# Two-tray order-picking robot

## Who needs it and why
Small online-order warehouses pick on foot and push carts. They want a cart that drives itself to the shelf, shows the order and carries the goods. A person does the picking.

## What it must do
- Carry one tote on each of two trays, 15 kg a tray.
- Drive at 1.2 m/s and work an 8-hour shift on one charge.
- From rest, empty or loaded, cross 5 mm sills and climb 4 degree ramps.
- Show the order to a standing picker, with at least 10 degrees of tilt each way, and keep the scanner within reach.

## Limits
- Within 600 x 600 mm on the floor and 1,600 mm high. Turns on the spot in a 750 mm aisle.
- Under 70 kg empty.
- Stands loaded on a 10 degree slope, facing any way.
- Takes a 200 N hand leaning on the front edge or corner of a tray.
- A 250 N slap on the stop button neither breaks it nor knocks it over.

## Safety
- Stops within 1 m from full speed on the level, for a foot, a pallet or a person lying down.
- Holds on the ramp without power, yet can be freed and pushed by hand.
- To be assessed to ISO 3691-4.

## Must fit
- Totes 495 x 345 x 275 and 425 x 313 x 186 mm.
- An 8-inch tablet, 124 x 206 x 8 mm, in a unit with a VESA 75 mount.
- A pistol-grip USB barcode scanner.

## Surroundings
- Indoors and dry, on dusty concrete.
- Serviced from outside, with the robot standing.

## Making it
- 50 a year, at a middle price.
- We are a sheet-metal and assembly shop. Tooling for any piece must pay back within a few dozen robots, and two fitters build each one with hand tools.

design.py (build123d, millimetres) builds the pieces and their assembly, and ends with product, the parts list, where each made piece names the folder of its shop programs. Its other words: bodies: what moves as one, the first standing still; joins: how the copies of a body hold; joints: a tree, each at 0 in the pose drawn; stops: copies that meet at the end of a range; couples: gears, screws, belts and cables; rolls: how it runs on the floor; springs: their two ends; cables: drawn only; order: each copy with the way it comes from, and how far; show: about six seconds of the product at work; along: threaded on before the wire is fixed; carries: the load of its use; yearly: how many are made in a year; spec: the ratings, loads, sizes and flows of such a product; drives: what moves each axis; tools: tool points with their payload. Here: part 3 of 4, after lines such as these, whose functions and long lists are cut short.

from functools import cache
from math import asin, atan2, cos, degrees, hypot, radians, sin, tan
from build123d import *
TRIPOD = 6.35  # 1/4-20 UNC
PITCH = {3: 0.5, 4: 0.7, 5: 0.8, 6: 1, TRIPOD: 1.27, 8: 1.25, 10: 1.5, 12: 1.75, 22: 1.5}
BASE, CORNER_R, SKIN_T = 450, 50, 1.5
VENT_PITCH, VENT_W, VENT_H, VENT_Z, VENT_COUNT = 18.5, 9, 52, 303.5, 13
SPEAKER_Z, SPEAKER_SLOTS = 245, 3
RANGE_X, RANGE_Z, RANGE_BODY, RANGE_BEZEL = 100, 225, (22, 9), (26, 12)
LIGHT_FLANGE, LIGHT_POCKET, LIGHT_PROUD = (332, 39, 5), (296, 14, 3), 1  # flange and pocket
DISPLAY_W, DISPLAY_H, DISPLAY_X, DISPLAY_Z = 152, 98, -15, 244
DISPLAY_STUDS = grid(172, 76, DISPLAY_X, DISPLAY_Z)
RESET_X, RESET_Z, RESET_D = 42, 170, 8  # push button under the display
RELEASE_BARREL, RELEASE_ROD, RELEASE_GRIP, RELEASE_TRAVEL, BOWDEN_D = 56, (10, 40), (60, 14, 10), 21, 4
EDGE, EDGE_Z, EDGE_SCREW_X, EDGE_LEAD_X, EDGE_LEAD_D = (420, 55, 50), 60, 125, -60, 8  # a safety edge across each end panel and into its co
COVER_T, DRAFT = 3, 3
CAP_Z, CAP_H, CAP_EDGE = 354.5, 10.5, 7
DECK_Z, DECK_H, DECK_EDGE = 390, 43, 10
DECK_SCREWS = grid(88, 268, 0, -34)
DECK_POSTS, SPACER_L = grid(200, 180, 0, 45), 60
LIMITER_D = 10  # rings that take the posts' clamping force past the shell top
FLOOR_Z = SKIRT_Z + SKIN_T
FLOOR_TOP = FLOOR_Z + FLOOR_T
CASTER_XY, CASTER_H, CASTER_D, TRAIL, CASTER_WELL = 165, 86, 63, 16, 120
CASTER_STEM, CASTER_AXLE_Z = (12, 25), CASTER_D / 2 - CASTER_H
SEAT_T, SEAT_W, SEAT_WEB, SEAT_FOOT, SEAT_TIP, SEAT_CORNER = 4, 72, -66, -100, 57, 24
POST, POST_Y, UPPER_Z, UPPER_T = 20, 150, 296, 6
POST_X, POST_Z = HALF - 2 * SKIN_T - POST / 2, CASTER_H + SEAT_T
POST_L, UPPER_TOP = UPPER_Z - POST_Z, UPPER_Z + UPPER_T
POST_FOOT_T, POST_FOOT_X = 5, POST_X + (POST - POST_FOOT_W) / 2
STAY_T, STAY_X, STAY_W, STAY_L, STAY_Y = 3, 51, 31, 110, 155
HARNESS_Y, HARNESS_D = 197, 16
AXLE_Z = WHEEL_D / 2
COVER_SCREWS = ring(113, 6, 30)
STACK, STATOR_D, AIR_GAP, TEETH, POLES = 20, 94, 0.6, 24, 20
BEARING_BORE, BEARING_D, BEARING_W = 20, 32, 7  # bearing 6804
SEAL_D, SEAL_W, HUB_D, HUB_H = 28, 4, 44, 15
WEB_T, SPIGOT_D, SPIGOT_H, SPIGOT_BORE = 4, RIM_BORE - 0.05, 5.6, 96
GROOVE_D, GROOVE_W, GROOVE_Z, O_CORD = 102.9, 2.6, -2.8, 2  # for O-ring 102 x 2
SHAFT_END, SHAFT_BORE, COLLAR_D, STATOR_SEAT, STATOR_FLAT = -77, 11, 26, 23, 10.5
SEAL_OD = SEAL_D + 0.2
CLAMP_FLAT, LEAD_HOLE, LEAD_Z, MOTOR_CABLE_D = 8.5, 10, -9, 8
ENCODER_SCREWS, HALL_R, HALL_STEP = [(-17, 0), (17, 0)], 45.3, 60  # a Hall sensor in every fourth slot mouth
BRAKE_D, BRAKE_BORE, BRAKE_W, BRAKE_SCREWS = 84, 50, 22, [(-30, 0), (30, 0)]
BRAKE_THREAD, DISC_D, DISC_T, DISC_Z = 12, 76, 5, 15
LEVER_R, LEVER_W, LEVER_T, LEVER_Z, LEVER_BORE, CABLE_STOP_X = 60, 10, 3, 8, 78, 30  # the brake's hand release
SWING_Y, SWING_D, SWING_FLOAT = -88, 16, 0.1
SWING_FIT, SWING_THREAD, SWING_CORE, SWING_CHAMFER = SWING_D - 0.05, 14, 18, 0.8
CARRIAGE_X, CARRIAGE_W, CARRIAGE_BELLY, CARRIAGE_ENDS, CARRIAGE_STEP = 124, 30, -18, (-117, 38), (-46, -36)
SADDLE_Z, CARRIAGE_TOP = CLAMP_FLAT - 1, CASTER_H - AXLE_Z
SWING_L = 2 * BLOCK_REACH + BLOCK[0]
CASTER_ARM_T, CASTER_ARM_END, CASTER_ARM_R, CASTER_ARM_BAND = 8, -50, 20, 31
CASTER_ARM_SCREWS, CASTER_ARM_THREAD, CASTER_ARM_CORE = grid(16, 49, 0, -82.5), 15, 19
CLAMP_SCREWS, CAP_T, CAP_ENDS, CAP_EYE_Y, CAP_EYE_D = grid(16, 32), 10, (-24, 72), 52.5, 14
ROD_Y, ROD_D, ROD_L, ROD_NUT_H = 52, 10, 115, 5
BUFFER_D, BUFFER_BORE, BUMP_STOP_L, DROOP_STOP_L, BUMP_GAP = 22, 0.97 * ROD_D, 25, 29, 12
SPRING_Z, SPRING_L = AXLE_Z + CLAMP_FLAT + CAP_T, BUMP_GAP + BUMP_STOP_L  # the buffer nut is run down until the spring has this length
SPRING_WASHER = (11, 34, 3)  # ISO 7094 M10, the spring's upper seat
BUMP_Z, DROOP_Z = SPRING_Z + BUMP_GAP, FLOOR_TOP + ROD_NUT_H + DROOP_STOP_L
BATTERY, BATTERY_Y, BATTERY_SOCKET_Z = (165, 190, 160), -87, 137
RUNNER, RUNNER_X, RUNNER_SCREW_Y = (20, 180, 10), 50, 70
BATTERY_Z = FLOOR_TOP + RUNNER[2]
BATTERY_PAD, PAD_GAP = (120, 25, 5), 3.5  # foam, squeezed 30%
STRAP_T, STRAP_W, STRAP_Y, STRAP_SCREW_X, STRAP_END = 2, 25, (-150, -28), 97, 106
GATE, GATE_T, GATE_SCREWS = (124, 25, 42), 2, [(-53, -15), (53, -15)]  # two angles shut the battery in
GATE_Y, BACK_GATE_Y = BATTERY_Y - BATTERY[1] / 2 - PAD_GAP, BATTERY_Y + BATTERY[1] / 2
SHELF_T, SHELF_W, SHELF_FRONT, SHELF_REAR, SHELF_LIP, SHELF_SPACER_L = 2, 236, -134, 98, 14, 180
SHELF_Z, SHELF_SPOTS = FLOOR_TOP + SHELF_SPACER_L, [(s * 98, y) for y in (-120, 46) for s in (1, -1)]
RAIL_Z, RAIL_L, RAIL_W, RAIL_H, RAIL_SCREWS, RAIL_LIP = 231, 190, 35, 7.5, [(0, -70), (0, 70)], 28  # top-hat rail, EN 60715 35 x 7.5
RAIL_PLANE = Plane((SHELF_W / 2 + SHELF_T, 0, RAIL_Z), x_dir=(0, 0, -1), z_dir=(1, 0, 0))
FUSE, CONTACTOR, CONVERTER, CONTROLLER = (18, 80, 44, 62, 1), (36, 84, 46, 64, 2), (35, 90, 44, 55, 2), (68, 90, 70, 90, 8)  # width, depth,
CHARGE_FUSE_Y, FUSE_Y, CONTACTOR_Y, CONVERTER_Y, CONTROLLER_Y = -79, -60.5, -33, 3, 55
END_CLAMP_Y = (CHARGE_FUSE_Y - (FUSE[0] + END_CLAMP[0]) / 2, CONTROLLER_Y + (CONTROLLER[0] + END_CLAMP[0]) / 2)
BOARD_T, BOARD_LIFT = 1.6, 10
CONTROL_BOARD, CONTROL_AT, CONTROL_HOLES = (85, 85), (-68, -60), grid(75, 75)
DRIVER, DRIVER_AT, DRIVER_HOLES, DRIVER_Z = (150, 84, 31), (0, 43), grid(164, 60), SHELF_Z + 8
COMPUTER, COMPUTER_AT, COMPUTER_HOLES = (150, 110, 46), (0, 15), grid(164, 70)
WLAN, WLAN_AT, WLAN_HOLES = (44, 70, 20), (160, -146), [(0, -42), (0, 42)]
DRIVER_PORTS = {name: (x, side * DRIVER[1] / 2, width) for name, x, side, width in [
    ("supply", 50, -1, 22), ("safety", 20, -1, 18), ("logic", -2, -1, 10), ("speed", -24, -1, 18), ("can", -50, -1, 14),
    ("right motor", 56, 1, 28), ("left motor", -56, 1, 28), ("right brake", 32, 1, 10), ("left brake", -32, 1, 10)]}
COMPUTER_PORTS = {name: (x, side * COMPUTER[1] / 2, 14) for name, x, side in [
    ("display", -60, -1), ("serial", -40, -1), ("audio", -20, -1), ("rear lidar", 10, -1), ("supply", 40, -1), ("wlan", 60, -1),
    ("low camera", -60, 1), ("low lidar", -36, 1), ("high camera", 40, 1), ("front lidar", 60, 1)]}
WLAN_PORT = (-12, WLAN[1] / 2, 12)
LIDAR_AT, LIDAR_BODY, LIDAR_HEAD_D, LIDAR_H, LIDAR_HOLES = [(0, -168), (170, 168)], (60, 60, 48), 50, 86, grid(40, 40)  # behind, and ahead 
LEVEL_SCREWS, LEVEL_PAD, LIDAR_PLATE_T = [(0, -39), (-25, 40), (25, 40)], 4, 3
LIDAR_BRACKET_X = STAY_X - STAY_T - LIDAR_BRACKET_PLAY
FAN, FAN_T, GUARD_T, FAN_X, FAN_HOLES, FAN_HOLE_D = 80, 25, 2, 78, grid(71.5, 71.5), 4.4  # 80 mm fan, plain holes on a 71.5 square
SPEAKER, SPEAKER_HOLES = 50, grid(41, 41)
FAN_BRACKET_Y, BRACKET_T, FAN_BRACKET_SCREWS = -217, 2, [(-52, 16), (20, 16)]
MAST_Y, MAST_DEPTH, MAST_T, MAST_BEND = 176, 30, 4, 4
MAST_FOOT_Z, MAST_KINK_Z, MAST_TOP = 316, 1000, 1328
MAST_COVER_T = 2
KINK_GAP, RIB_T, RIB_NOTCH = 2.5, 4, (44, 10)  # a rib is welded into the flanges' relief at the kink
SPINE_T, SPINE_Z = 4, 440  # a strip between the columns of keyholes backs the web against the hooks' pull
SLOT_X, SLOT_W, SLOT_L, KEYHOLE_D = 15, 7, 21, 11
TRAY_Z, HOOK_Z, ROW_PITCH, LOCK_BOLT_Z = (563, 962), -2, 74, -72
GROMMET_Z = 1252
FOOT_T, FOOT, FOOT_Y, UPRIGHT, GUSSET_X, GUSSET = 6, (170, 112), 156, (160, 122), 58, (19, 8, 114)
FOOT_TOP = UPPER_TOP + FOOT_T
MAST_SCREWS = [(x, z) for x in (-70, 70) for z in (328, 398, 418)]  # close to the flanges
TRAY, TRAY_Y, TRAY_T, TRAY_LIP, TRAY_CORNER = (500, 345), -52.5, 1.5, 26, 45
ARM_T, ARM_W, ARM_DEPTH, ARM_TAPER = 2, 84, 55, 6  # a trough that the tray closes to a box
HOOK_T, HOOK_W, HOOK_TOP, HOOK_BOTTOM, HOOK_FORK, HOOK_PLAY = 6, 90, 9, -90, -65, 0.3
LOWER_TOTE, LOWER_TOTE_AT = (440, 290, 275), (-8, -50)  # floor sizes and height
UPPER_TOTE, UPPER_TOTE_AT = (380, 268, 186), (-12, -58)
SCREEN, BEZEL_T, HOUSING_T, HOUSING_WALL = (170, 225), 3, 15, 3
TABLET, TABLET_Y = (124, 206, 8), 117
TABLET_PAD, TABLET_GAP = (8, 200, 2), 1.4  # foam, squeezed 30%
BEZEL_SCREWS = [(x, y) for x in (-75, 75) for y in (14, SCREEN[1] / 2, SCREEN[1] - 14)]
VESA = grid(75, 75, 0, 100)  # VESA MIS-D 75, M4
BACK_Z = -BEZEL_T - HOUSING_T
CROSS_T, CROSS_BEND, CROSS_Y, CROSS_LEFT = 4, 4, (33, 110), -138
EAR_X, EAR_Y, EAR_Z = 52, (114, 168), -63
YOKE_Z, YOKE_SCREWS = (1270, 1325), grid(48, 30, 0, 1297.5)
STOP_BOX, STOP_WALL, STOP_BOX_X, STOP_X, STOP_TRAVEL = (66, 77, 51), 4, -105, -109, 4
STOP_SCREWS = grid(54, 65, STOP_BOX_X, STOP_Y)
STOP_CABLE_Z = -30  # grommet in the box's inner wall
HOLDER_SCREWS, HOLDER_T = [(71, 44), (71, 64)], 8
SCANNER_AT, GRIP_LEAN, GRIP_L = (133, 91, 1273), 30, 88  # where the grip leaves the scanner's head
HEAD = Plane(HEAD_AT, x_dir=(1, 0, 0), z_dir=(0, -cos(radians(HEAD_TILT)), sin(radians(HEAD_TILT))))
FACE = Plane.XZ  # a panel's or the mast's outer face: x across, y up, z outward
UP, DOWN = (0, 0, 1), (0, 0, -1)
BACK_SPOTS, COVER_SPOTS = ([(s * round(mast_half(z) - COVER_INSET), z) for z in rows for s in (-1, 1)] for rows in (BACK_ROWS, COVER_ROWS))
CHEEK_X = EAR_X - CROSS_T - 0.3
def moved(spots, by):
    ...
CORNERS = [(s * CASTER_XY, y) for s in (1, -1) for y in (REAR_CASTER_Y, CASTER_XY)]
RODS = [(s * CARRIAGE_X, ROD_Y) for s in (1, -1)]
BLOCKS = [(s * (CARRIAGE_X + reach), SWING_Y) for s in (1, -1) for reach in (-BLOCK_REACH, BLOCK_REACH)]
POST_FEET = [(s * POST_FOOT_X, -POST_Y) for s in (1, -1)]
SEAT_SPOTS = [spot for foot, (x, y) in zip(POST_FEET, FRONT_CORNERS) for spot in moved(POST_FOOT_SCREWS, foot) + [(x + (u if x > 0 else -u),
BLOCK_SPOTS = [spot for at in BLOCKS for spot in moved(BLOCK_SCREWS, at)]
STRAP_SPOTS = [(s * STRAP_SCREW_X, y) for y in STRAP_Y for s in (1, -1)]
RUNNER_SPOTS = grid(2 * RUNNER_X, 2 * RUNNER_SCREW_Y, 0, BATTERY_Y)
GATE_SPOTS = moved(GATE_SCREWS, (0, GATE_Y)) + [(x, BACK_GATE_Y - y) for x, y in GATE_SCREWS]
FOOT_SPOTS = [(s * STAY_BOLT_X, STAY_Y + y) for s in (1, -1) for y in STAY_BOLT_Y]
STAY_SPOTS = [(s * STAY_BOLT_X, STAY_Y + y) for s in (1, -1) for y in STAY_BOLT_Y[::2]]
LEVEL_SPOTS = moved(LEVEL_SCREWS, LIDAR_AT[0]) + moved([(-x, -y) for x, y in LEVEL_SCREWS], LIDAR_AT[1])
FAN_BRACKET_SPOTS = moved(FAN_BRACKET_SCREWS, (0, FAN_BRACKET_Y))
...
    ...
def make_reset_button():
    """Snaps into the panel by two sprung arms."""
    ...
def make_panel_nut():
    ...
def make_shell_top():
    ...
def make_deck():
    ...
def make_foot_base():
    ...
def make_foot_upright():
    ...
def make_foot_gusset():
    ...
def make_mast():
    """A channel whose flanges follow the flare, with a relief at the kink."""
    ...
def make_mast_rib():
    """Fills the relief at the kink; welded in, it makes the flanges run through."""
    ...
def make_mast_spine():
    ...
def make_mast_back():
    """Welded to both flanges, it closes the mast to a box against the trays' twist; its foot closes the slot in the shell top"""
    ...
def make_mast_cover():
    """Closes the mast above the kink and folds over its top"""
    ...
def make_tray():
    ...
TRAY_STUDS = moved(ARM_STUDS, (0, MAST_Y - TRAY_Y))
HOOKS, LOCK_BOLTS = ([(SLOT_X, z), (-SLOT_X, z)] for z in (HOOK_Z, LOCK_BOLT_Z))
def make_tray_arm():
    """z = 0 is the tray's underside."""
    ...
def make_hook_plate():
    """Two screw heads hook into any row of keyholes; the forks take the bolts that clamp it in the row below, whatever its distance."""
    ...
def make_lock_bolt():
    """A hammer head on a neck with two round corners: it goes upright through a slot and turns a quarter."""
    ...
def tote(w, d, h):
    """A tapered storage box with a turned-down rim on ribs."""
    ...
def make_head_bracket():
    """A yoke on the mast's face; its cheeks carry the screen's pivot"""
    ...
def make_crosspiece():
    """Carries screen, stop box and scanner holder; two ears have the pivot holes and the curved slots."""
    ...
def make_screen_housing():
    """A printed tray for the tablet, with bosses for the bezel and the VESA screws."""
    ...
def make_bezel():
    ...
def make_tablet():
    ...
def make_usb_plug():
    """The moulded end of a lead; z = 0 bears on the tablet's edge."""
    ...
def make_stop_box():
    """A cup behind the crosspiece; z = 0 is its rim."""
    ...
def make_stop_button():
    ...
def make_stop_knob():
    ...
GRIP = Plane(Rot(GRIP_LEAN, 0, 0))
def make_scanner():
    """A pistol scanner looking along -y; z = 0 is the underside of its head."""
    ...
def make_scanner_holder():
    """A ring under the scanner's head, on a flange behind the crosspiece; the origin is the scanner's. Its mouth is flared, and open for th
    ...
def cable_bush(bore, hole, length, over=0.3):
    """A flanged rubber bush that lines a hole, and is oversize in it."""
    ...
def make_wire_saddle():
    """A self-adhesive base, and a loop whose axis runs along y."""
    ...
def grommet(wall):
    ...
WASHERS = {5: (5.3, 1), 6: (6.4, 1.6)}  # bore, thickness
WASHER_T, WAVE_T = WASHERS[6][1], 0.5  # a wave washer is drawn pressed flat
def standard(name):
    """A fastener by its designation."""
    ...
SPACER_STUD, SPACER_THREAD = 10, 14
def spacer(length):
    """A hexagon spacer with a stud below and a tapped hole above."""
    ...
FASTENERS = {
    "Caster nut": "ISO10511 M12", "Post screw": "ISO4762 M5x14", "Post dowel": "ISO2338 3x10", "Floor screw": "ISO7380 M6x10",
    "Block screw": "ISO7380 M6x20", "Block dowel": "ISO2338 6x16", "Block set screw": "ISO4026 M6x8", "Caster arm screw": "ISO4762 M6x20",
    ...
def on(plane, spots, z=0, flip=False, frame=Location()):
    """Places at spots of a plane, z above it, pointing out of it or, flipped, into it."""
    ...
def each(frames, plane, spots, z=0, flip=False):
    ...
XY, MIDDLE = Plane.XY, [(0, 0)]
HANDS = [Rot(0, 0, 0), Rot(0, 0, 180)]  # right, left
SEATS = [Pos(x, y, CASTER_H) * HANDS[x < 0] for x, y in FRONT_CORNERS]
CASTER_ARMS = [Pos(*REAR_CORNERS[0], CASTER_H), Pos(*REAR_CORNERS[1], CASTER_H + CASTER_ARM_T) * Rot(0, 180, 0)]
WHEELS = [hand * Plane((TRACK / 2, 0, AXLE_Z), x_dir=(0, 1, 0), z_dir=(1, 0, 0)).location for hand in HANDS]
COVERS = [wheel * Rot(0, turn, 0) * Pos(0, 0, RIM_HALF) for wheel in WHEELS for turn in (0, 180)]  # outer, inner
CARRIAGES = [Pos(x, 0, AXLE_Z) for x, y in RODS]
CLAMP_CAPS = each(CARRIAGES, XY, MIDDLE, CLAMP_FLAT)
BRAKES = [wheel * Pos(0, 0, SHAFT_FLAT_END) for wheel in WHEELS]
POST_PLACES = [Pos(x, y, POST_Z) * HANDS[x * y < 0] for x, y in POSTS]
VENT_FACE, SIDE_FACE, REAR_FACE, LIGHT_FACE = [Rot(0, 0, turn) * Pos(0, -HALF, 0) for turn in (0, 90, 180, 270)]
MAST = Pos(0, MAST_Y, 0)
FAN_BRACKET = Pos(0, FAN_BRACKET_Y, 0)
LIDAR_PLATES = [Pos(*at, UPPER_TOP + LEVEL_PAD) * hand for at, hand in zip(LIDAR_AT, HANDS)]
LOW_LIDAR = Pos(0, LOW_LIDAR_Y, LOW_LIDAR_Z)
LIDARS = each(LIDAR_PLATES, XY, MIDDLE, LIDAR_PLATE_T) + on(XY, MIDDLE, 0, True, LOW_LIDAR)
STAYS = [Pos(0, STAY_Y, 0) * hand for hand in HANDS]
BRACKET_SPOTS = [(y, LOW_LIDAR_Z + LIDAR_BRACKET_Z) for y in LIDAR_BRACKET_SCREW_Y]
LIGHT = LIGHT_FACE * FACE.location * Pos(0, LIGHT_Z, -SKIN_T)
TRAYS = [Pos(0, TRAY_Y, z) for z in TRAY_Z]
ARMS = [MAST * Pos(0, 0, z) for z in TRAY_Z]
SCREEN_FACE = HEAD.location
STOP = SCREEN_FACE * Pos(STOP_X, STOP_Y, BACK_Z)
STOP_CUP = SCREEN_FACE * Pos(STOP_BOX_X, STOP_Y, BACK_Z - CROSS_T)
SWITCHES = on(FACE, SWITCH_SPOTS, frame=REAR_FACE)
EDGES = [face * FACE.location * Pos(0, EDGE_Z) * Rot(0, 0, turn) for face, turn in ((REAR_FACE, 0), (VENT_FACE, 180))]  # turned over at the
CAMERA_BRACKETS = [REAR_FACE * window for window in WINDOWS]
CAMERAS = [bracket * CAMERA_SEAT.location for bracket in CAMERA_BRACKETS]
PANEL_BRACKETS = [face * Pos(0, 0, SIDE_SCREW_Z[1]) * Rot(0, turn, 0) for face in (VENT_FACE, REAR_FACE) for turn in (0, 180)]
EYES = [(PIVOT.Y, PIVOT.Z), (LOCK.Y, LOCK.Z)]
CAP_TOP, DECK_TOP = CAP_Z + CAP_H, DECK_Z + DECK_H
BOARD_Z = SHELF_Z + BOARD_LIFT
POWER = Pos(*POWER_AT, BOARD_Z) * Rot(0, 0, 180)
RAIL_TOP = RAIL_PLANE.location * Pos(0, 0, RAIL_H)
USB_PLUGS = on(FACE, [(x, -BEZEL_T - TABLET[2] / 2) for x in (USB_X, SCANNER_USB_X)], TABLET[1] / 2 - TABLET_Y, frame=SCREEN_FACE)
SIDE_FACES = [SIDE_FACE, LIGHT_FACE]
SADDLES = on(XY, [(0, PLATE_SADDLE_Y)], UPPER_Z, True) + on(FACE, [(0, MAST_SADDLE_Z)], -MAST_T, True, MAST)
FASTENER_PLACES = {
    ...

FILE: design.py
    "Floor screw": [Pos(x, y, FLOOR_TOP + (SEAT_T if y > 0 else POST_FOOT_T)) for x, y in SEAT_SPOTS],
    "Block screw": on(XY, BLOCK_SPOTS, FLOOR_Z, True),
    "Block dowel": on(XY, BLOCKS, FLOOR_Z),
    "Block set screw": on(XY, BLOCKS, AXLE_Z + SWING_FIT / 2 + 8),
    "Caster arm screw": each(CARRIAGES, XY, CASTER_ARM_SCREWS, CARRIAGE_TOP + CASTER_ARM_T),
    "Buffer rod": on(XY, RODS, FLOOR_Z + ROD_L),
    "Rod nut": on(XY, RODS, FLOOR_TOP),
    "Buffer nut": on(XY, RODS, SPRING_Z + SPRING_L + SPRING_WASHER[2]),
    "Clamp screw": each(CARRIAGES, XY, CLAMP_SCREWS, CLAMP_FLAT + CAP_T),
    "Brake screw": each(BRAKES, XY, BRAKE_SCREWS, -CARRIAGE_W, True),
    "Cover screw": each(COVERS, XY, COVER_SCREWS, WEB_T),

    "Encoder screw": each(WHEELS, XY, ENCODER_SCREWS, STACK / 2 + BOARD_T),
    "Stay screw": on(XY, STAY_SPOTS, FLOOR_Z, True),
    "Foot screw": on(XY, FOOT_SPOTS, FOOT_TOP),
    "Stay nut": on(XY, STAY_SPOTS, FLOOR_TOP + STAY_T) + on(XY, FOOT_SPOTS, UPPER_Z - STAY_T, True),
    "Battery screw": on(XY, STRAP_SPOTS, FLOOR_TOP + STRAP_T) + on(XY, GATE_SPOTS, FLOOR_TOP + GATE_T),
    "Runner screw": on(XY, RUNNER_SPOTS, BATTERY_Z),
    "Board standoff": on(XY, BOARD_SPOTS, SHELF_Z),
    "Board screw": on(XY, BOARD_SPOTS, BOARD_Z + BOARD_T),
    "Driver standoff": on(XY, moved(DRIVER_HOLES, DRIVER_AT), SHELF_Z),
    "Case screw": on(XY, moved(DRIVER_HOLES, DRIVER_AT), DRIVER_Z + 2) + on(XY, FAN_BRACKET_SPOTS, UPPER_Z - BRACKET_T, True)
    + on(XY, moved(COMPUTER_HOLES, COMPUTER_AT) + moved(WLAN_HOLES, WLAN_AT), UPPER_TOP + 2),
    "Shelf screw": on(XY, SHELF_SPOTS, SHELF_Z + SHELF_T),
    "Rail nut": on(RAIL_PLANE, RAIL_SCREWS, -2 * SHELF_T, True),
    "Rail screw": on(RAIL_PLANE, RAIL_SCREWS, 1),
    "Bracket nut": each(STAYS, Plane.YZ, BRACKET_SPOTS, LIDAR_BRACKET_X - LIDAR_PLATE_T, True),
    "Bracket washer": each(STAYS, Plane.YZ, BRACKET_SPOTS, STAY_X),
    "Bracket screw": each(STAYS, Plane.YZ, BRACKET_SPOTS, STAY_X + WASHERS[5][1]),
    "Fan screw": on(FACE, moved(FAN_HOLES, (FAN_X, VENT_Z)), frame=FAN_BRACKET),
    "Fan nut": on(FACE, moved(FAN_HOLES, (FAN_X, VENT_Z)), -BRACKET_T - FAN_T - GUARD_T, True, FAN_BRACKET),
    "Speaker screw": on(FACE, moved(SPEAKER_HOLES, (0, SPEAKER_Z)), frame=FAN_BRACKET),
    "Speaker nut": on(FACE, moved(SPEAKER_HOLES, (0, SPEAKER_Z)), -BRACKET_T - 4, True, FAN_BRACKET),
    "Lidar screw": each(LIDARS, XY, LIDAR_HOLES, -LIDAR_PLATE_T, True),
    "Levelling screw": each(LIDAR_PLATES, XY, LEVEL_SCREWS, LIDAR_PLATE_T),
    "Panel screw": each(SIDE_FACES, FACE, SIDE_SCREWS),
    "Edge screw": each([REAR_FACE, VENT_FACE], FACE, EDGE_SCREWS, -SKIN_T, True),
    "Panel stud": on(FACE, PANEL_STUDS, 0, True, LIGHT_FACE) + on(FACE, WINDOW_STUDS, 0, True, REAR_FACE),
    "Stud nut": on(FACE, DISPLAY_STUDS, -SKIN_T - 3, True, LIGHT_FACE) + on(XY, LIGHT_STUDS, -LIGHT_FLANGE[2] - BRACKET_T, True, LIGHT)
    + on(FACE, WINDOW_STUDS, -SKIN_T - BRACKET_T, True, REAR_FACE),
    "Deck plate screw": on(XY, DECK_POSTS, DECK_TOP - COVER_T),
    "Deck screw": on(XY, DECK_SCREWS, DECK_TOP),
    "Mast screw": on(FACE, MAST_SCREWS, WASHER_T, frame=MAST),
    "Mast washer": on(FACE, MAST_SCREWS, frame=MAST),
    "Mast standoff": on(FACE, BACK_SPOTS + COVER_SPOTS, 0, True, MAST),
    "Mast cover screw": on(FACE, BACK_SPOTS + COVER_SPOTS, -MAST_DEPTH - MAST_COVER_T, True, MAST),
    "Tray stud": each(TRAYS, XY, TRAY_STUDS, TRAY_T, True),
    "Tray nut": each(TRAYS, XY, TRAY_STUDS, -ARM_T, True),
    "Hook screw": each(ARMS, FACE, HOOKS, -MAST_T - HOOK_PLAY, True),
    "Arm nut": each(ARMS, FACE, HOOKS, HOOK_T) + each(ARMS, FACE, LOCK_BOLTS, HOOK_T + WASHER_T),
    "Arm washer": each(ARMS, FACE, LOCK_BOLTS, HOOK_T),
    "Yoke screw": on(FACE, YOKE_SCREWS, CROSS_T, frame=MAST),
    "Tilt screw": on(Plane.YZ, EYES, EAR_X + WASHER_T + WAVE_T) + on(Plane.YZ, EYES, -EAR_X - WASHER_T - WAVE_T, True),
    "Wave washer": on(Plane.YZ, EYES, EAR_X + WASHER_T) + on(Plane.YZ, EYES, -EAR_X - WASHER_T, True),
    "Tilt nut": on(Plane.YZ, EYES, CHEEK_X - CROSS_T, True) + on(Plane.YZ, EYES, CROSS_T - CHEEK_X),
    "Tilt washer": on(Plane.YZ, EYES, EAR_X) + on(Plane.YZ, EYES, -EAR_X, True),
    "Head nut": on(FACE, YOKE_SCREWS, -MAST_T, True, MAST),
    "Head insert": on(HEAD, BEZEL_SCREWS, -BEZEL_T) + on(HEAD, STOP_SCREWS, BACK_Z - CROSS_T),
    "VESA insert": on(HEAD, VESA, BACK_Z, True),
    "Bezel screw": on(HEAD, BEZEL_SCREWS) + on(HEAD, STOP_SCREWS, BACK_Z),
    "VESA screw": on(HEAD, VESA, BACK_Z - CROSS_T, True),
    "Holder screw": on(HEAD, HOLDER_SCREWS, BACK_Z - CROSS_T - HOLDER_T, True)}


def copies(piece, places):
    return [place * piece for place in places]


def fasteners(name):
    return copies(standard(FASTENERS[name]), FASTENER_PLACES[name])


if __name__ == "__main__":
    casters = [place * Rot(0, 0, 180) for place in on(XY, CORNERS, CASTER_H)]
    assembly = Compound(children=[
        Pos(0, 0, FLOOR_Z) * make_floor_plate(),  # Floor plate-1
        *copies(make_caster_seat(), SEATS),  # Caster seat
        *copies(make_post_foot(), on(XY, POST_FEET, POST_Z - POST_FOOT_T)),  # Post foot
        *copies(make_frame_post(), POST_PLACES),  # Frame post
        *copies(make_caster_plate(), casters),  # Caster plate
        *copies(make_caster_fork(), casters),  # Caster fork
        *copies(make_caster_wheel(), each(casters, Plane.YZ, [(TRAIL, CASTER_AXLE_Z)])),  # Caster wheel
        *copies(make_mast_stay(), [stay * Pos(-STAY_X, 0, FLOOR_TOP) for stay in STAYS]),  # Mast stay
        Pos(0, 0, UPPER_Z) * make_upper_plate(),  # Upper plate-1
        *copies(make_wheel_shaft(), WHEELS),  # Wheel shaft
        *copies(cable_bush(MOTOR_CABLE_D + 0.5, LEAD_HOLE, 7), each(WHEELS, FACE, [(0, LEAD_Z)], -COLLAR_D / 2, True)),  # Lead bush
        *copies(cable_bush(MOTOR_CABLE_D, SHAFT_BORE, 10, 0.7), each(WHEELS, XY, MIDDLE, SHAFT_END, True)),  # Shaft plug
        *copies(make_stator(), WHEELS),  # Stator
        *copies(make_encoder(), each(WHEELS, XY, MIDDLE, STACK / 2)),  # Encoder
        *copies(make_rotor(), WHEELS),  # Rotor
        *copies(make_wheel_rim(), WHEELS),  # Wheel rim
        *copies(make_tyre(), WHEELS),  # Tyre
        *copies(make_wheel_cover(), COVERS),  # Wheel cover
        *copies(make_o_ring(), each(COVERS, XY, MIDDLE, GROOVE_Z)),  # Cover seal
        *copies(sleeve(BEARING_BORE, 23.8, BEARING_W, edge=0.3), COVERS),  # Bearing inner ring
        *copies(sleeve(23.9, BEARING_D, BEARING_W, edge=0.3), COVERS),  # Bearing outer ring
        *copies(sleeve(36, 48, 2, -2), COVERS[::2]),  # Encoder ring
        *copies(make_hub_plug(), each(COVERS[::2], XY, MIDDLE, HUB_H - SEAL_W)),  # Hub plug
        *copies(sleeve(BEARING_BORE, SEAL_OD, SEAL_W), each(COVERS[1::2], XY, MIDDLE, HUB_H - SEAL_W)),  # Shaft seal
        *copies(make_brake_body(), BRAKES),  # Brake body
        *copies(make_brake_disc(), each(BRAKES, XY, MIDDLE, DISC_Z)),  # Brake disc
        *copies(make_brake_lever(), each(BRAKES, XY, MIDDLE, LEVER_Z)),  # Brake lever
        *copies(make_carriage(), CARRIAGES),  # Carriage
        *copies(make_clamp_cap(), CLAMP_CAPS),  # Clamp cap
        *copies(make_caster_arm(), CASTER_ARMS),  # Caster arm
        *copies(make_pivot_bush(), [p for at in CARRIAGES for flip in (0, 1) for p in on(Plane.YZ, [(SWING_Y, 0)], (0.5 - flip) * CARRIAGE_W, flip, at)]),  # Pivot bush
        *copies(make_pivot_block(), [Pos(x, y, FLOOR_TOP) * HANDS[x < 0] for x, y in BLOCKS]),  # Pivot block
        *copies(make_pivot_shaft(), each(CARRIAGES, Plane.YZ, [(SWING_Y, 0)], -SWING_L / 2)),  # Pivot shaft
        *copies(sleeve(BUFFER_BORE, BUFFER_D, DROOP_STOP_L), on(XY, RODS, DROOP_Z - DROOP_STOP_L)),  # Droop stop
        *copies(sleeve(BUFFER_BORE, BUFFER_D, BUMP_STOP_L), on(XY, RODS, BUMP_Z)),  # Bump stop
        *copies(make_preload_spring(), on(XY, RODS, SPRING_Z)),  # Preload spring
        *copies(sleeve(*SPRING_WASHER), on(XY, RODS, SPRING_Z + SPRING_L)),  # Buffer washer
        *copies(make_battery_runner(), on(XY, [(RUNNER_X, BATTERY_Y), (-RUNNER_X, BATTERY_Y)], FLOOR_TOP)),  # Battery runner
        Pos(0, BATTERY_Y, BATTERY_Z) * make_battery(),  # Battery-1
        *copies(make_battery_gate(), [Pos(0, y, FLOOR_TOP) * hand for y, hand in zip((GATE_Y, BACK_GATE_Y), HANDS)]),  # Battery gate
        *copies(foam(BATTERY_PAD), on(FACE, [(0, BATTERY_Z + 18)], -GATE_Y, True)),  # Battery pad
        *copies(make_battery_strap(), on(XY, [(0, y) for y in STRAP_Y], FLOOR_TOP)),  # Battery strap
        Pos(SHELF_W / 2, 0, 0) * make_wheel_guard(),  # Wheel guard-1
        RAIL_PLANE.location * make_rail(),  # Rail-1
        RAIL_TOP * Pos(0, CHARGE_FUSE_Y) * module(*FUSE),  # Charge fuse-1
        RAIL_TOP * Pos(0, FUSE_Y) * module(*FUSE),  # Main fuse-1
        RAIL_TOP * Pos(0, CONTACTOR_Y) * module(*CONTACTOR),  # Contactor-1
        RAIL_TOP * Pos(0, CONVERTER_Y) * module(*CONVERTER),  # Converter-1
        RAIL_TOP * Pos(0, CONTROLLER_Y) * module(*CONTROLLER),  # Safety controller-1
        *copies(make_end_clamp(), on(XY, [(0, y) for y in END_CLAMP_Y], frame=RAIL_TOP)),  # End clamp
        *copies(spacer(SPACER_L), on(XY, DECK_POSTS, UPPER_TOP) + on(XY, DECK_POSTS, CAP_TOP)),  # Spacer
        *copies(spacer(SHELF_SPACER_L), on(XY, SHELF_SPOTS, FLOOR_TOP)),  # Shelf spacer
        Pos(0, 0, SHELF_Z) * make_shelf(),  # Shelf-1
        POWER * make_power_board(),  # Power board-1
        Pos(*CONTROL_AT, BOARD_Z) * make_control_board(),  # Control board-1
        Pos(*DRIVER_AT, DRIVER_Z) * cased(DRIVER, DRIVER_HOLES, 13, DRIVER_PORTS.values()),  # Servo driver-1
        Pos(*COMPUTER_AT, UPPER_TOP) * cased(COMPUTER, COMPUTER_HOLES, 13, COMPUTER_PORTS.values()),  # Computer-1
        Pos(*WLAN_AT, UPPER_TOP) * cased(WLAN, WLAN_HOLES, 0, [WLAN_PORT]),  # Wireless module-1
        *copies(sleeve(4.2, 10, LEVEL_PAD), on(XY, LEVEL_SPOTS, UPPER_TOP)),  # Levelling pad
        *copies(make_lidar_plate(), LIDAR_PLATES),  # Lidar plate
        LOW_LIDAR * make_lidar_bracket(),  # Lidar bracket-1
        *copies(make_lidar(), LIDARS),  # Lidar
        FAN_BRACKET * make_fan_bracket(),  # Fan bracket-1
        *copies(make_fan(), on(FACE, [(FAN_X, VENT_Z)], -BRACKET_T, True, FAN_BRACKET)),  # Fan
        *copies(make_fan_guard(), on(FACE, [(FAN_X, VENT_Z)], -BRACKET_T - FAN_T, True, FAN_BRACKET)),  # Fan guard
        *copies(make_speaker(), on(FACE, [(0, SPEAKER_Z)], -BRACKET_T, True, FAN_BRACKET)),  # Speaker
        *copies(make_panel_bracket(), PANEL_BRACKETS),  # Panel bracket
        VENT_FACE * make_vent_panel(),  # Vent panel-1
        REAR_FACE * make_rear_panel(),  # Rear panel-1
        SIDE_FACE * make_side_panel(),  # Side panel-1
        LIGHT_FACE * make_light_panel(),  # Light panel-1
        *copies(make_range_sensor(), on(FACE, [(-RANGE_X, RANGE_Z), (RANGE_X, RANGE_Z)], frame=VENT_FACE)),  # Range sensor
        LIGHT * make_diffuser(),  # Diffuser-1
        LIGHT * Pos(0, 0, -LIGHT_FLANGE[2]) * make_led_strip(),  # LED strip-1
        LIGHT * Pos(0, 0, -LIGHT_FLANGE[2] - BRACKET_T) * make_light_back(),  # Light back-1
        *copies(make_status_display(), on(FACE, [(DISPLAY_X, DISPLAY_Z)], -SKIN_T, frame=LIGHT_FACE)),  # Status display
        *copies(make_reset_button(), on(FACE, [(RESET_X, RESET_Z)], frame=LIGHT_FACE)),  # Reset button
        *copies(make_safety_edge(), EDGES),  # Safety edge
        SWITCHES[0] * make_main_switch(),  # Main switch-1
        SWITCHES[1] * make_charge_socket(),  # Charge socket-1
        SWITCHES[2] * make_release_body(),  # Release body-1
        SWITCHES[2] * make_release_handle(),  # Release handle-1
        *copies(make_panel_nut(), each(SWITCHES, XY, MIDDLE, -SKIN_T, True) + on(XY, MIDDLE, -CROSS_T, True, STOP)),  # Panel nut
        *copies(make_camera_window(), each(CAMERA_BRACKETS, FACE, MIDDLE, -SKIN_T, True)),  # Camera window
        *copies(make_camera_bracket(), CAMERA_BRACKETS),  # Camera bracket
        *copies(make_camera(), CAMERAS),  # Depth camera
        *copies(make_camera_screw(), each(CAMERAS, XY, MIDDLE, -BRACKET_T, True)),  # Camera screw
        Pos(0, 0, CAP_Z) * make_shell_top(),  # Shell top-1
        *copies(sleeve(6.4, LIMITER_D, COVER_T), on(XY, DECK_POSTS, CAP_TOP - COVER_T)),  # Limiter
        Pos(0, 0, CAP_TOP + SPACER_L) * make_deck_plate(),  # Deck plate-1
        Pos(0, 0, DECK_Z) * make_deck(),  # Deck-1
        Pos(0, FOOT_Y, UPPER_TOP) * make_foot_base(),  # Foot base-1
        *copies(make_foot_upright(), on(FACE, [(0, FOOT_TOP)], -MAST_T - FOOT_T, frame=MAST)),  # Foot upright
        *copies(make_foot_gusset(), [on(Plane.YZ, [(MAST_Y + MAST_T + FOOT_T, FOOT_TOP)], x - FOOT_T / 2)[0] for x in (GUSSET_X, -GUSSET_X)]),  # Foot gusset
        Pos(0, HARNESS_Y, FOOT_TOP) * cable_bush(11.5, HARNESS_D, FOOT_T + UPPER_T + 1, 0.5),  # Harness bush-1
        MAST * make_mast(),  # Mast-1
        MAST * Pos(0, 0, MAST_KINK_Z + KINK_GAP - RIB_T) * make_mast_rib(),  # Mast rib-1
        MAST * Pos(SPINE_T / 2, (MAST_DEPTH + MAST_T) / 2, (SPINE_Z + MAST_KINK_Z + KINK_GAP - RIB_T) / 2) * Rot(0, -90, 0) * make_mast_spine(),  # Mast spine-1
        MAST * make_mast_back(),  # Mast back-1
        *copies(make_wire_saddle(), SADDLES),  # Wire saddle
        MAST * make_mast_cover(),  # Mast cover-1
        *copies(make_hook_plate(), each(ARMS, FACE, MIDDLE)),  # Hook plate
        *copies(make_lock_bolt(), each(ARMS, FACE, LOCK_BOLTS, -MAST_T, True)),  # Lock bolt
        *copies(make_tray_arm(), ARMS),  # Tray arm
        *copies(make_tray(), TRAYS),  # Tray
        Pos(*LOWER_TOTE_AT, TRAY_Z[0] + TRAY_T) * tote(*LOWER_TOTE),  # Lower tote-1
        Pos(*UPPER_TOTE_AT, TRAY_Z[1] + TRAY_T) * tote(*UPPER_TOTE),  # Upper tote-1
        MAST * make_head_bracket(),  # Head bracket-1
        SCREEN_FACE * make_crosspiece(),  # Crosspiece-1
        SCREEN_FACE * make_screen_housing(),  # Screen housing-1
        SCREEN_FACE * Pos(0, TABLET_Y, -BEZEL_T) * make_tablet(),  # Tablet-1
        *copies(make_usb_plug(), USB_PLUGS),  # USB plug
        *copies(foam(TABLET_PAD), on(HEAD, [(s * (TABLET[0] / 2 - 5), TABLET_Y) for s in (1, -1)], -BEZEL_T - TABLET[2] - TABLET_GAP)),  # Tablet pad
        SCREEN_FACE * make_bezel(),  # Bezel-1
        STOP_CUP * make_stop_box(),  # Stop box-1
        STOP * make_stop_button(),  # Stop button-1
        STOP * make_stop_knob(),  # Stop knob-1
        Pos(SCANNER_AT) * make_scanner_holder(),  # Scanner holder-1
        Pos(SCANNER_AT) * make_scanner(),  # Scanner-1

        *copies(grommet(MAST_T), on(FACE, [(0, GROMMET_Z)], frame=MAST) + on(Plane.YZ, [(0, STOP_CABLE_Z)], STOP_BOX[0] / 2, frame=STOP_CUP)),  # Grommet
        *fasteners("Caster nut"),  # Caster nut
        *fasteners("Post screw"),  # Post screw
        *fasteners("Post dowel"),  # Post dowel
        *fasteners("Floor screw"),  # Floor screw
        *fasteners("Block screw"),  # Block screw
        *fasteners("Block dowel"),  # Block dowel
        *fasteners("Block set screw"),  # Block set screw
        *fasteners("Caster arm screw"),  # Caster arm screw
        *fasteners("Buffer rod"),  # Buffer rod
        *fasteners("Rod nut"),  # Rod nut
        *fasteners("Buffer nut"),  # Buffer nut
        *fasteners("Clamp screw"),  # Clamp screw
        *fasteners("Brake screw"),  # Brake screw
        *fasteners("Cover screw"),  # Cover screw
        *fasteners("Encoder screw"),  # Encoder screw
        *fasteners("Stay screw"),  # Stay screw
        *fasteners("Foot screw"),  # Foot screw
        *fasteners("Stay nut"),  # Stay nut
        *fasteners("Battery screw"),  # Battery screw
        *fasteners("Runner screw"),  # Runner screw
        *fasteners("Board standoff"),  # Board standoff
        *fasteners("Board screw"),  # Board screw
        *fasteners("Driver standoff"),  # Driver standoff
        *fasteners("Case screw"),  # Case screw
        *fasteners("Shelf screw"),  # Shelf screw
        *fasteners("Rail nut"),  # Rail nut
        *fasteners("Rail screw"),  # Rail screw
        *fasteners("Bracket nut"),  # Bracket nut
        *fasteners("Bracket washer"),  # Bracket washer
        *fasteners("Bracket screw"),  # Bracket screw
        *fasteners("Fan screw"),  # Fan screw
        *fasteners("Fan nut"),  # Fan nut
        *fasteners("Speaker screw"),  # Speaker screw
        *fasteners("Speaker nut"),  # Speaker nut
        *fasteners("Lidar screw"),  # Lidar screw
        *fasteners("Levelling screw"),  # Levelling screw
        *fasteners("Panel screw"),  # Panel screw
        *fasteners("Edge screw"),  # Edge screw
        *fasteners("Panel stud"),  # Panel stud
        *fasteners("Stud nut"),  # Stud nut
        *fasteners("Deck plate screw"),  # Deck plate screw
        *fasteners("Deck screw"),  # Deck screw
        *fasteners("Mast screw"),  # Mast screw
        *fasteners("Mast washer"),  # Mast washer
        *fasteners("Mast standoff"),  # Mast standoff
        *fasteners("Mast cover screw"),  # Mast cover screw
        *fasteners("Tray stud"),  # Tray stud
        *fasteners("Tray nut"),  # Tray nut
        *fasteners("Hook screw"),  # Hook screw
        *fasteners("Arm nut"),  # Arm nut
        *fasteners("Arm washer"),  # Arm washer
        *fasteners("Yoke screw"),  # Yoke screw
        *fasteners("Tilt screw"),  # Tilt screw
        *fasteners("Tilt washer"),  # Tilt washer
        *fasteners("Wave washer"),  # Wave washer
        *fasteners("Tilt nut"),  # Tilt nut
        *fasteners("Head nut"),  # Head nut
        *fasteners("Head insert"),  # Head insert
        *fasteners("VESA insert"),  # VESA insert
        *fasteners("Bezel screw"),  # Bezel screw
        *fasteners("VESA screw"),  # VESA screw
        *fasteners("Holder screw"),  # Holder screw
    ])

# ---------------------------------------------------------------- product

WHITE, GREY, BLACK, ALU, STEEL = "#eeeeea paint", "#4a4d52 paint", "#17181a plastic", "aluminium", "stainless steel"
S235, DC01, AL5052, AL6061, SS304 = "mild steel S235", "steel DC01", "aluminium 5052-H32", "aluminium 6061-T6", "stainless steel 304"
MADE = {
    "Floor plate": (S235, GREY), "Caster seat": (S235, GREY), "Post foot": (S235, GREY), "Frame post": (AL6061, ALU), "Mast stay": (S235, GREY), "Upper plate": (AL5052, ALU),
    "Wheel shaft": ("steel C45", "blackened steel"), "Wheel rim": (AL6061, ALU), "Wheel cover": (AL6061, ALU), "Carriage": (AL6061, ALU),
    "Clamp cap": (S235, "zinc steel"), "Caster arm": (S235, "zinc steel"), "Pivot shaft": ("stainless steel 303", STEEL), "Pivot block": (AL6061, ALU),
    "Preload spring": ("spring steel", "blackened steel"),
    "Wheel guard": (AL5052, ALU), "Lidar bracket": (AL5052, "#26272a paint"), "Battery strap": (S235, "zinc steel"), "Panel bracket": (DC01, WHITE),
    "Battery runner": ("acetal (POM)", "#f0ecd8 plastic"), "Battery gate": (DC01, "zinc steel"),
    "Mast rib": (AL5052, "#dededb paint"), "Mast spine": (AL5052, "#dededb paint"), "Mast back": (AL5052, "#dededb paint"),
    "Shelf": (AL5052, ALU), "Power board": ("FR4", "#1d6b3a plastic"), "Control board": ("FR4", "#1d6b3a plastic"), "Lidar plate": (AL5052, ALU),
    "Fan bracket": (AL5052, "#26272a paint"), "Vent panel": (DC01, WHITE), "Rear panel": (DC01, WHITE), "Side panel": (DC01, WHITE), "Light panel": (DC01, WHITE),
    "Diffuser": ("acrylic", "#19d2f5 plastic"),
    "Light back": (AL5052, ALU), "Camera window": ("acrylic", "clear"), "Camera bracket": (AL5052, ALU),
    "Shell top": ("ABS", "#eeeeea plastic"), "Deck plate": (AL5052, ALU), "Deck": ("ABS", "#eeeeea plastic"),
    "Foot base": (S235, GREY), "Foot upright": (S235, GREY), "Foot gusset": (S235, GREY), "Mast": (AL5052, "#dededb paint"), "Mast cover": (AL5052, "#dededb paint"),
    "Hook plate": (SS304, STEEL), "Tray arm": (SS304, STEEL), "Tray": (SS304, STEEL),
    "Head bracket": (AL5052, WHITE), "Crosspiece": (AL5052, WHITE), "Screen housing": ("PA12", "#eeeeea plastic"), "Bezel": (AL5052, WHITE),
    "Stop box": ("PA12", "#e2e2df plastic"), "Scanner holder": ("PA12", "#d4d4d2 plastic")}


def thread(m, spots, z0, z1, male=False):
    return [{"male": male, "d": m, "pitch": PITCH[m], "from": [x, y, z0], "to": [x, y, z1]} for x, y in spots]


def unit(name, material, finish, grams, threads=None):
    return {"bought": name, "material": material, "finish": finish, "grams": grams, **({"threads": threads} if threads else {})}


def spacer_threads(length):
    return thread(6, MIDDLE, 0, -SPACER_STUD, True) + thread(6, MIDDLE, length, length - SPACER_THREAD)


CASTER = f"twin-wheel swivel castor 63 mm, offset {TRAIL} mm, 50 kg, stem M12 x 25"
MOTOR = "frameless outer-rotor servo motor 106 x 20, 24 V 150 W, 5 Nm, with three Hall sensors"
ENCODER = "incremental magnetic ring encoder 4096 counts, 5 V"
BRAKE = "spring-applied brake 84 x 22, 5 Nm, 24 V, 16 W to lift and 2 W to stay lifted, with hand release lever"
RELEASE = "latching pull handle 22 mm with two Bowden cables and a switch, 24 V 1 A"
STOP_SWITCH = "emergency stop switch 22 mm, 35 mm mushroom, latching, 2 NC, 24 V 3 A"
BOUGHT = {
    "Caster plate": unit(CASTER, S235, "zinc steel", 95, thread(CASTER_STEM[0], MIDDLE, 0, CASTER_STEM[1], True)),
    "Caster fork": unit(CASTER, S235, "zinc steel", 140), "Caster wheel": unit(CASTER, "TPU", "#7b7f85 plastic", 120),
    "Stator": unit(MOTOR, "electrical steel M270-35A", "copper", 760, thread(3, ENCODER_SCREWS, STACK / 2, STACK / 2 - 8)), "Rotor": unit(MOTOR, S235, "blackened steel", 245),
    "Encoder": unit(ENCODER, "FR4", "#1d6b3a plastic", 9), "Encoder ring": unit(ENCODER, "PA6", BLACK, 6),
    "Brake body": unit(BRAKE, S235, "zinc steel", 430, thread(5, BRAKE_SCREWS, 0, BRAKE_THREAD)), "Brake disc": unit(BRAKE, "phenolic laminate", "#5a4632 plastic", 35),
    "Brake lever": unit(BRAKE, S235, "zinc steel", 25),
    "Release body": unit(RELEASE, "PA6", BLACK, 110, thread(22, MIDDLE, 0, -RELEASE_BARREL, True)), "Release handle": unit(RELEASE, "PA6", "#e8c51c plastic", 30),
    "Tyre": unit("polyurethane tyre band 140 x 120 x 40", "TPU", "black rubber", 185), "Cover seal": {"bought": "ORING 102x2"},
    "Bearing inner ring": {"bought": "BEARING 6804"}, "Bearing outer ring": {"bought": "BEARING 6804"},  # sealed; balls and seals are not drawn
    "Hub plug": unit("end cover 28 x 4, NBR", "rubber NBR", "black rubber", 3), "Shaft seal": unit("shaft seal 20 x 28 x 4, NBR", "rubber NBR", "black rubber", 3),
    "Droop stop": unit("polyurethane buffer 22 x 29 for a 10 mm rod", "TPU", "#d9a020 plastic", 11), "Bump stop": unit("polyurethane buffer 22 x 25 for a 10 mm rod", "TPU", "#d9a020 plastic", 9),
    "Buffer washer": unit("extra-large washer ISO 7094 M10, 11 x 34 x 3", S235, "zinc steel", 19),
    "Pivot bush": unit("PTFE-lined flanged bush 16 x 18 x 12", "phosphor bronze", "bronze", 7),
    "Lock bolt": unit("hammer-head bolt M6 x 22 with a quarter-turn neck", SS304, STEEL, 8, thread(6, MIDDLE, -3, -22, True)),
    "Battery": unit("LiFePO4 battery pack 25.6 V 30 Ah 40 A with BMS protection, thermistor, CAN charge gauge and switched charge port", "ABS", "#1f6fc0 plastic", 7000),
    "Rail": unit("DIN rail 35 x 7.5 x 190", DC01, "zinc steel", 66), "Main fuse": unit("DIN rail fuse holder with 40 A 58 V fuse", "PA6", "#d8d8d4 plastic", 70),
    "Contactor": unit("DIN rail DC contactor 40 A with mirror contact, coil 24 V 3 W", "PA6", "#c9cac6 plastic", 240),
    "Charge fuse": unit("DIN rail fuse holder 1P+N with 16 A 58 V fuse", "PA6", "#d8d8d4 plastic", 70),
    "End clamp": unit("snap-on end clamp 5.2 mm with steel claws, for DIN rail 35", "PA6", "#8d9096 plastic", 5),
    "Battery pad": unit("self-adhesive foam strip 120 x 25 x 5", "foam", "black rubber", 2), "Tablet pad": unit("self-adhesive foam strip 200 x 8 x 2", "foam", "black rubber", 0.4),
    "Limiter": unit("spacer ring 6.4 x 10 x 3", AL6061, ALU, 0.4), "Wire saddle": unit("self-adhesive wire saddle 11 mm", "PA6", "#e8e8e0 plastic", 1.5),
    "Fan guard": unit("finger guard 80 x 80", "PA6", BLACK, 6), "Shaft plug": unit("rubber cable seal 8 x 11 x 10", "rubber", "black rubber", 0.7),
    "Converter": unit("DIN rail DC/DC converter, 18 to 36 V in, regulated 24 V 1.5 A out", "PC", "#8d9096 plastic", 120),
    "Safety controller": unit("programmable safety controller 24 V 4 W, 20 inputs, 12 outputs, with speed and direction monitor for two encoders", "PA6", "#e8c51c plastic", 380),
    "Safety edge": unit("safety edge 420 x 50 x 55, cushion on a shaped aluminium back, two contacts, 24 V", "TPU", "black rubber", 380, thread(4, moved(EDGE_SCREWS, (0, -EDGE_Z)), 0, 8)),
    "Reset button": unit("snap-in push button 8 mm, 24 V 0.1 A", "PA6", "#55585c plastic", 2),
    "Spacer": unit("hexagon spacer M6 x 60, male-female", AL6061, ALU, 24, spacer_threads(SPACER_L)),
    "Shelf spacer": unit("hexagon spacer M6 x 180, male-female", AL6061, ALU, 71, spacer_threads(SHELF_SPACER_L)),
    "Servo driver": unit("dual servo driver 18 to 36 V, 2 x 15 A, 30 A peak, CAN, with 24 V logic input, soft start, ramp stop, STO, encoder loop-through and two brake outputs", AL6061, "#232428 paint", 430),
    "Computer": unit("fanless computer 9 to 36 V 25 W, with built-in audio amplifier for 8 ohm", AL6061, "#5a5e66 paint", 950), "Wireless module": unit("USB wireless LAN module 5 V 2 W", "ABS", BLACK, 60),
    "Levelling pad": unit("rubber washer 4 x 10 x 4", "rubber", "black rubber", 0.4),
    "Lidar": unit("2D safety lidar sensor 270 degrees 25 m, 24 V 4 W, Ethernet, two field outputs and select inputs for eight field sets", "PC", BLACK, 250, thread(3, LIDAR_HOLES, 0, 6)),
    "Fan": unit("fan 80 x 25, 12 V 2 W", "PBT-GF30", BLACK, 85),
    "Speaker": unit("speaker 50 mm, 8 ohm 3 W", DC01, BLACK, 55), "USB plug": unit("moulded USB-C plug", "PVC", BLACK, 4),
    "Range sensor": unit("snap-in infrared range sensor 5 V 0.3 W", "PC", BLACK, 6), "LED strip": unit("blue LED strip 286 x 10, 12 V 4 W, self-adhesive", "FR4", "#bfefff plastic", 8),
    "Status display": unit("7-inch status display, USB 5 V 3 W", "glass", "#66709e plastic", 260),
    "Main switch": unit("battery main switch 22 mm, 48 V 50 A", "PA6", "#c0281e plastic", 60, thread(22, MIDDLE, 0, -36, True)),
    "Charge socket": unit("keyed touch-proof charge socket 22 mm, 29.2 V 10 A, with pilot contacts", "PA6", BLACK, 25, thread(22, MIDDLE, 0, -26, True)),
    "Panel nut": unit("panel nut M22 x 1.5", "brass C360", "chrome", 7, thread(22, MIDDLE, 0, 4)),
    "Depth camera": unit("depth camera 90 x 25 x 25, USB 5 V 3 W", AL6061, ALU, 75, thread(TRIPOD, MIDDLE, 0, 8)),
    "Camera screw": unit("button head screw 1/4-20 x 5/16", SS304, STEEL, 3, thread(TRIPOD, MIDDLE, 0, -8, True)),
    "Lower tote": unit("clear storage tote 495 x 345 x 275", "PP", "clear", 1000), "Upper tote": unit("clear storage tote 425 x 313 x 186", "PP", "clear", 650),
    "Tablet": unit("8-inch touch tablet, 5 V 8 W, two USB-C sockets, wireless LAN", "glass", "#48506c plastic", 340),
    "Stop button": unit(STOP_SWITCH, "PA6", "#a8302a plastic", 35, thread(22, MIDDLE, 0, -36, True)), "Stop knob": unit(STOP_SWITCH, "PA6", "#c0281e plastic", 12),
    "Scanner": unit("hand barcode scanner, USB 5 V 1.5 W", "ABS", BLACK, 160), "Grommet": unit("rubber grommet 11 x 16 x 4", "rubber", "black rubber", 1),
    "Lead bush": unit("rubber cable bush 8.5 x 10 x 7", "rubber", "black rubber", 0.4), "Harness bush": unit("rubber cable bush 11.5 x 16 x 13", "rubber", "black rubber", 2)}


def named(piece, *numbers):
    return [f"{piece}-{n}" for n in numbers or [1]]


def run(piece, first, last):
    return named(piece, *range(first, last + 1))


def share(piece, k, count):
    """The k-th set of count copies."""
    return run(piece, k * count + 1, (k + 1) * count)


def put(names, way=UP, travel=40, **more):
    return {"put": [names] if isinstance(names, str) else names, "from": list(way), "travel": travel, **more}


def by_way(names, *moves):
    return {"put": names, "path": moves}


def group(name, first, *steps):
    return {"group": name, "steps": [{"put": [first] if isinstance(first, str) else first}, *steps]}


RIGHT, LEFT, BACK, FRONT = (1, 0, 0), (-1, 0, 0), (0, 1, 0), (0, -1, 0)
OUT, IN = tuple(HEAD.z_dir), tuple(-HEAD.z_dir)
HAND_NAMES = ("right", "left")
MODULES = ["Charge fuse-1", "Main fuse-1", "Contactor-1", "Converter-1", "Safety controller-1"]


def caster_steps(n):
    return [put([f"Caster plate-{n}", f"Caster fork-{n}", f"Caster wheel-{n}"], DOWN), put(f"Caster nut-{n}")]


def leg_steps(k):
    """A front post stands on its caster's seat, a rear one on a foot."""
    n, front = k + 1, k % 2
    return [group(f"post {n}", f"Frame post-{n}", put(f"Post dowel-{n}", DOWN, 10)),
            group(f"leg {n}", f"{'Caster seat' if front else 'Post foot'}-{k // 2 + 1}", put(f"@post {n}"), put(f"Post screw-{n}", DOWN), *(caster_steps(n) if front else [])),
            put(f"@leg {n}", UP, 120), put(share("Floor screw", k, 2))]


def drive_steps(k):
    n, outer, inner = k + 1, 2 * k + 1, 2 * k + 2
    out, back = (RIGHT, LEFT) if k == 0 else (LEFT, RIGHT)
    bearing = lambda j: [f"Bearing inner ring-{j}", f"Bearing outer ring-{j}"]
    return [group(f"rim {n}", f"Wheel rim-{n}", put(f"Rotor-{n}", out), put(f"Tyre-{n}", out, 50)),
            group(f"outer cover {n}", f"Wheel cover-{outer}", put(bearing(outer), back, 20), put(f"Cover seal-{outer}", back, 10),
                  put(f"Encoder ring-{n}", back, 10), put(f"Hub plug-{n}", out, 10)),
            group(f"inner cover {n}", f"Wheel cover-{inner}", put(bearing(inner), out, 20), put(f"Cover seal-{inner}", out, 10), put(f"Shaft seal-{n}", back, 10)),
            group(f"drive {n}", f"Wheel shaft-{n}", put(f"Lead bush-{n}", (0, 0, 1), 10), put(f"Stator-{n}", out, 50), put(f"Encoder-{n}", out), put(share("Encoder screw", k, 2), out),
                  put(f"@inner cover {n}", back, 70), put(f"@rim {n}", out, 60),
                  put(share("Cover screw", inner - 1, 6), back, 15), put(f"@outer cover {n}", out), put(share("Cover screw", outer - 1, 6), out, 15),
                  put(f"Shaft plug-{n}", back, 15)),
            group(f"arm {n}", f"Carriage-{n}", put(f"Pivot bush-{outer}", RIGHT, 15), put(f"Pivot bush-{inner}", LEFT, 15),
                  put([f"Brake body-{n}", f"Brake disc-{n}", f"Brake lever-{n}"], out), put(share("Brake screw", k, 2), back, 45),
                  put(f"@drive {n}", out, 70), put(f"Clamp cap-{n}"), put(share("Clamp screw", k, 4))),
            put(f"@arm {n}", UP, 140), put(f"Pivot shaft-{n}", out, 80), put(share("Block set screw", k, 2), UP, 15),
            group(f"caster arm {n}", f"Caster arm-{n}", *caster_steps(outer)), put(f"@caster arm {n}", UP, 100), put(share("Caster arm screw", k, 4))]


def tray_steps(k):
    n, bolts = k + 1, share("Lock bolt", k, 2)
    turns = [{"at": (MAST * Pos(x, 0, TRAY_Z[k] + z)).position, "axis": BACK, "angle": -90} for x, z in LOCK_BOLTS]
    return [group(f"tray sheet {n}", f"Tray-{n}", put(share("Tray stud", k, 8))),
            group(f"tray {n}", f"Hook plate-{n}", put(f"Tray arm-{n}", FRONT), put(share("Hook screw", k, 2), BACK), put(share("Arm nut", k, 2), FRONT, 15),
                  put(f"@tray sheet {n}"), put(share("Tray nut", k, 8), DOWN, 15)),
            *[{**by_way([bolt], (0, 0, 8), (0, -30, 0)), "turn": turn} for bolt, turn in zip(bolts, turns)],
            by_way([f"@tray {n}"], (0, 0, SLOT_L), (0, -60, 0)), put(share("Arm washer", k, 2), FRONT, 20), put(share("Arm nut", k + 2, 2), FRONT, 20)]


def camera_steps(k):
    n, seat = k + 1, Plane(CAMERAS[k])
    return [group(f"camera {n}", f"Camera bracket-{n}", put(f"Depth camera-{n}", seat.z_dir), put(f"Camera screw-{n}", -seat.z_dir, 15))]


# The side panel goes on last, so every lead is landed on the rail through its opening.
# and the battery slides out of the vent face once its gate is off. With that side raised, a wheel leaves sideways when its four clamp screws are slack.
ORDER = [
    {"put": ["Floor plate-1"]},
    *[step for n in range(1, 5) for step in (group(f"block {n}", f"Pivot block-{n}", put(f"Block dowel-{n}", DOWN, 15)), put(f"@block {n}"))],
    put(run("Block screw", 1, 8), DOWN, 22),
    put(run("Buffer rod", 1, 2), UP, 15), put(run("Rod nut", 1, 2), UP, ROD_L), put(run("Droop stop", 1, 2), UP, ROD_L),
    put(run("Battery strap", 1, 2)), put(run("Battery screw", 1, 4)), *drive_steps(0), *drive_steps(1),
    *[put(run(piece, 1, 2), UP, ROD_L) for piece in ("Bump stop", "Preload spring", "Buffer washer", "Buffer nut")],
    *[step for k in range(4) for step in leg_steps(k)],
    put(run("Mast stay", 1, 2)), put(run("Stay screw", 1, 4), DOWN, 22), put(run("Stay nut", 1, 4), UP, 20),
    put(run("Battery runner", 1, 2)), put(run("Runner screw", 1, 4)), put("Battery gate-2"), put(run("Battery screw", 7, 8)), put(run("Shelf spacer", 1, 4)),
    group("shelf", "Shelf-1", put(run("Board standoff", 1, 8) + run("Driver standoff", 1, 4), DOWN, 15), put(run("Rail nut", 1, 2), LEFT, 4),
          put(["Power board-1", "Control board-1", "Servo driver-1"]), put(run("Board screw", 1, 8) + run("Case screw", 1, 4)),
          put("Wheel guard-1", RIGHT), put("Rail-1", RIGHT), put(run("Rail screw", 1, 2), RIGHT), put(MODULES, RIGHT), put(run("End clamp", 1, 2), RIGHT)),
    put("@shelf", UP, 120), put(run("Shelf screw", 1, 4)),
    group("fan", "Fan bracket-1", put(["Fan-1", "Speaker-1"], BACK), put("Fan guard-1", BACK, 10),
          put(run("Fan screw", 1, 4) + run("Speaker screw", 1, 4), FRONT), put(run("Fan nut", 1, 4) + run("Speaker nut", 1, 4), BACK, 20)),
    group("upper plate", "Upper plate-1", put("@fan", FRONT, 60), put(run("Case screw", 5, 6), DOWN, 10), put("Wire saddle-1", DOWN, 10)),
    put("@upper plate", UP, 120), put(run("Post screw", 5, 8)),
    group("mast foot", "Foot base-1", put("Foot upright-1"), put(run("Foot gusset", 1, 2), BACK)),
    put("@mast foot"), put(run("Foot screw", 1, 6)), put(run("Stay nut", 5, 10), DOWN, 20), put("Harness bush-1", UP, 20),
    group("mast", "Mast-1", put(run("Mast standoff", 1, 6), FRONT), put(["Mast rib-1"], BACK), put("Mast spine-1", BACK), put("Mast back-1", BACK),
          put(run("Mast cover screw", 1, 2), BACK), put("Wire saddle-2", BACK)),
    put("@mast", UP, 130), put(run("Mast washer", 1, 6), FRONT), put(run("Mast screw", 1, 6), FRONT),
    put(["Computer-1", "Wireless module-1"]), put(run("Case screw", 7, 12)), put(run("Levelling pad", 1, 6)),
    *[step for n in (1, 2) for step in (group(f"lidar {n}", f"Lidar plate-{n}", put(f"Lidar-{n}"), put(share("Lidar screw", n - 1, 4), DOWN)), put(f"@lidar {n}"))],
    put(run("Levelling screw", 1, 6)), put(run("Spacer", 1, 4)),
    group("lidar 3", "Lidar bracket-1", put(run("Bracket nut", 1, 2), LEFT, 10), put(run("Bracket nut", 3, 4), RIGHT, 10), put("Lidar-3", DOWN), put(share("Lidar screw", 2, 4))),
    put("@lidar 3", BACK, 120), *[put(share(name, k, 2), way, 15) for name in ("Bracket washer", "Bracket screw") for k, way in enumerate((RIGHT, LEFT))],
    put("Battery-1", FRONT, 340), group("gate", "Battery gate-1", put("Battery pad-1", BACK, 10)), put("@gate", FRONT, 40), put(run("Battery screw", 5, 6)),
    group("vent panel", "Vent panel-1", put(run("Panel bracket", 1, 2), BACK, 90), put(run("Range sensor", 1, 2) + ["Safety edge-2"], FRONT, 50),
          put(run("Edge screw", 3, 4), BACK, 60)),
    put("@vent panel", FRONT, 100), *camera_steps(0), *camera_steps(1),
    group("rear panel", "Rear panel-1", put(run("Panel bracket", 3, 4), FRONT, 90),
          put(run("Panel stud", 7, 10) + ["Main switch-1", "Charge socket-1", "Safety edge-1"], BACK, 50), put(["Release body-1", "Release handle-1"], BACK, 70),
          put(run("Panel nut", 1, 3) + run("Camera window", 1, 2) + run("Edge screw", 1, 2), FRONT, 60),
          put("@camera 1", FRONT), put("@camera 2", FRONT), put(run("Stud nut", 7, 10), FRONT, 15)),
    put("@rear panel", BACK, 100),
    group("light", "Light back-1", put("LED strip-1", LEFT)),
    group("light panel", "Light panel-1", put(run("Panel stud", 1, 6), LEFT), put(["Diffuser-1", "Status display-1"], RIGHT), put("@light", RIGHT),
          put(run("Stud nut", 1, 6), RIGHT), put("Reset button-1", LEFT)),
    put("@light panel", LEFT), put("Side panel-1", RIGHT),
    put(run("Panel screw", 1, 6), RIGHT), put(run("Panel screw", 7, 12), LEFT),
    by_way(["Shell top-1"], (0, 0, 44), (0, -460, 0)), put(run("Limiter", 1, 4), UP, 10), put(run("Spacer", 5, 8)), put("Deck plate-1"), put(run("Deck plate screw", 1, 4)),
    by_way(["Deck-1"], (0, 0, 44), (0, -460, 0)), put(run("Deck screw", 1, 4)),
    *tray_steps(0), *tray_steps(1),
    group("yoke", "Head bracket-1", put(run("Tilt nut", 1, 2), LEFT, 10), put(run("Tilt nut", 3, 4), RIGHT, 10)),
    put("Grommet-1", FRONT, 15), put("@yoke", FRONT), put(run("Yoke screw", 1, 4), FRONT), put(run("Head nut", 1, 4), BACK),
    put("Mast cover-1", BACK, 40), put(run("Mast cover screw", 3, 6), BACK),
    group("stop box", "Stop box-1", put(run("Head insert", 7, 10), OUT), put("Grommet-2", RIGHT, 15)),
    group("screen", "Screen housing-1", put(run("Head insert", 1, 6), OUT), put(run("VESA insert", 1, 4), IN), put(run("Tablet pad", 1, 2), OUT),
          put("Tablet-1", OUT), put("Bezel-1", OUT), put(run("Bezel screw", 1, 6), OUT)),
    group("head", "Crosspiece-1", put(["Stop button-1", "Stop knob-1"], OUT), put("Panel nut-4", IN), put("@stop box", IN), put(run("Bezel screw", 7, 10), OUT),
          put("@screen", OUT, 60), put("Scanner holder-1", IN), put(run("VESA screw", 1, 4) + run("Holder screw", 1, 2), IN, 14)),
    put("@head", OUT, 80), *[put(share(name, k, 2), way, 25) for name in ("Tilt washer", "Wave washer", "Tilt screw") for k, way in enumerate((RIGHT, LEFT))],
    put("Scanner-1", tuple(GRIP.z_dir), 140), put(run("USB plug", 1, 2), tuple(-HEAD.y_dir), 30),
    by_way(["Lower tote-1", "Upper tote-1"], (0, 0, 32), (0, -400, 0))]

BODIES, JOINTS, JOINS, STOPS, COUPLES, SPRINGS = {"frame": ["Floor plate-1"]}, [], [], [], [], []
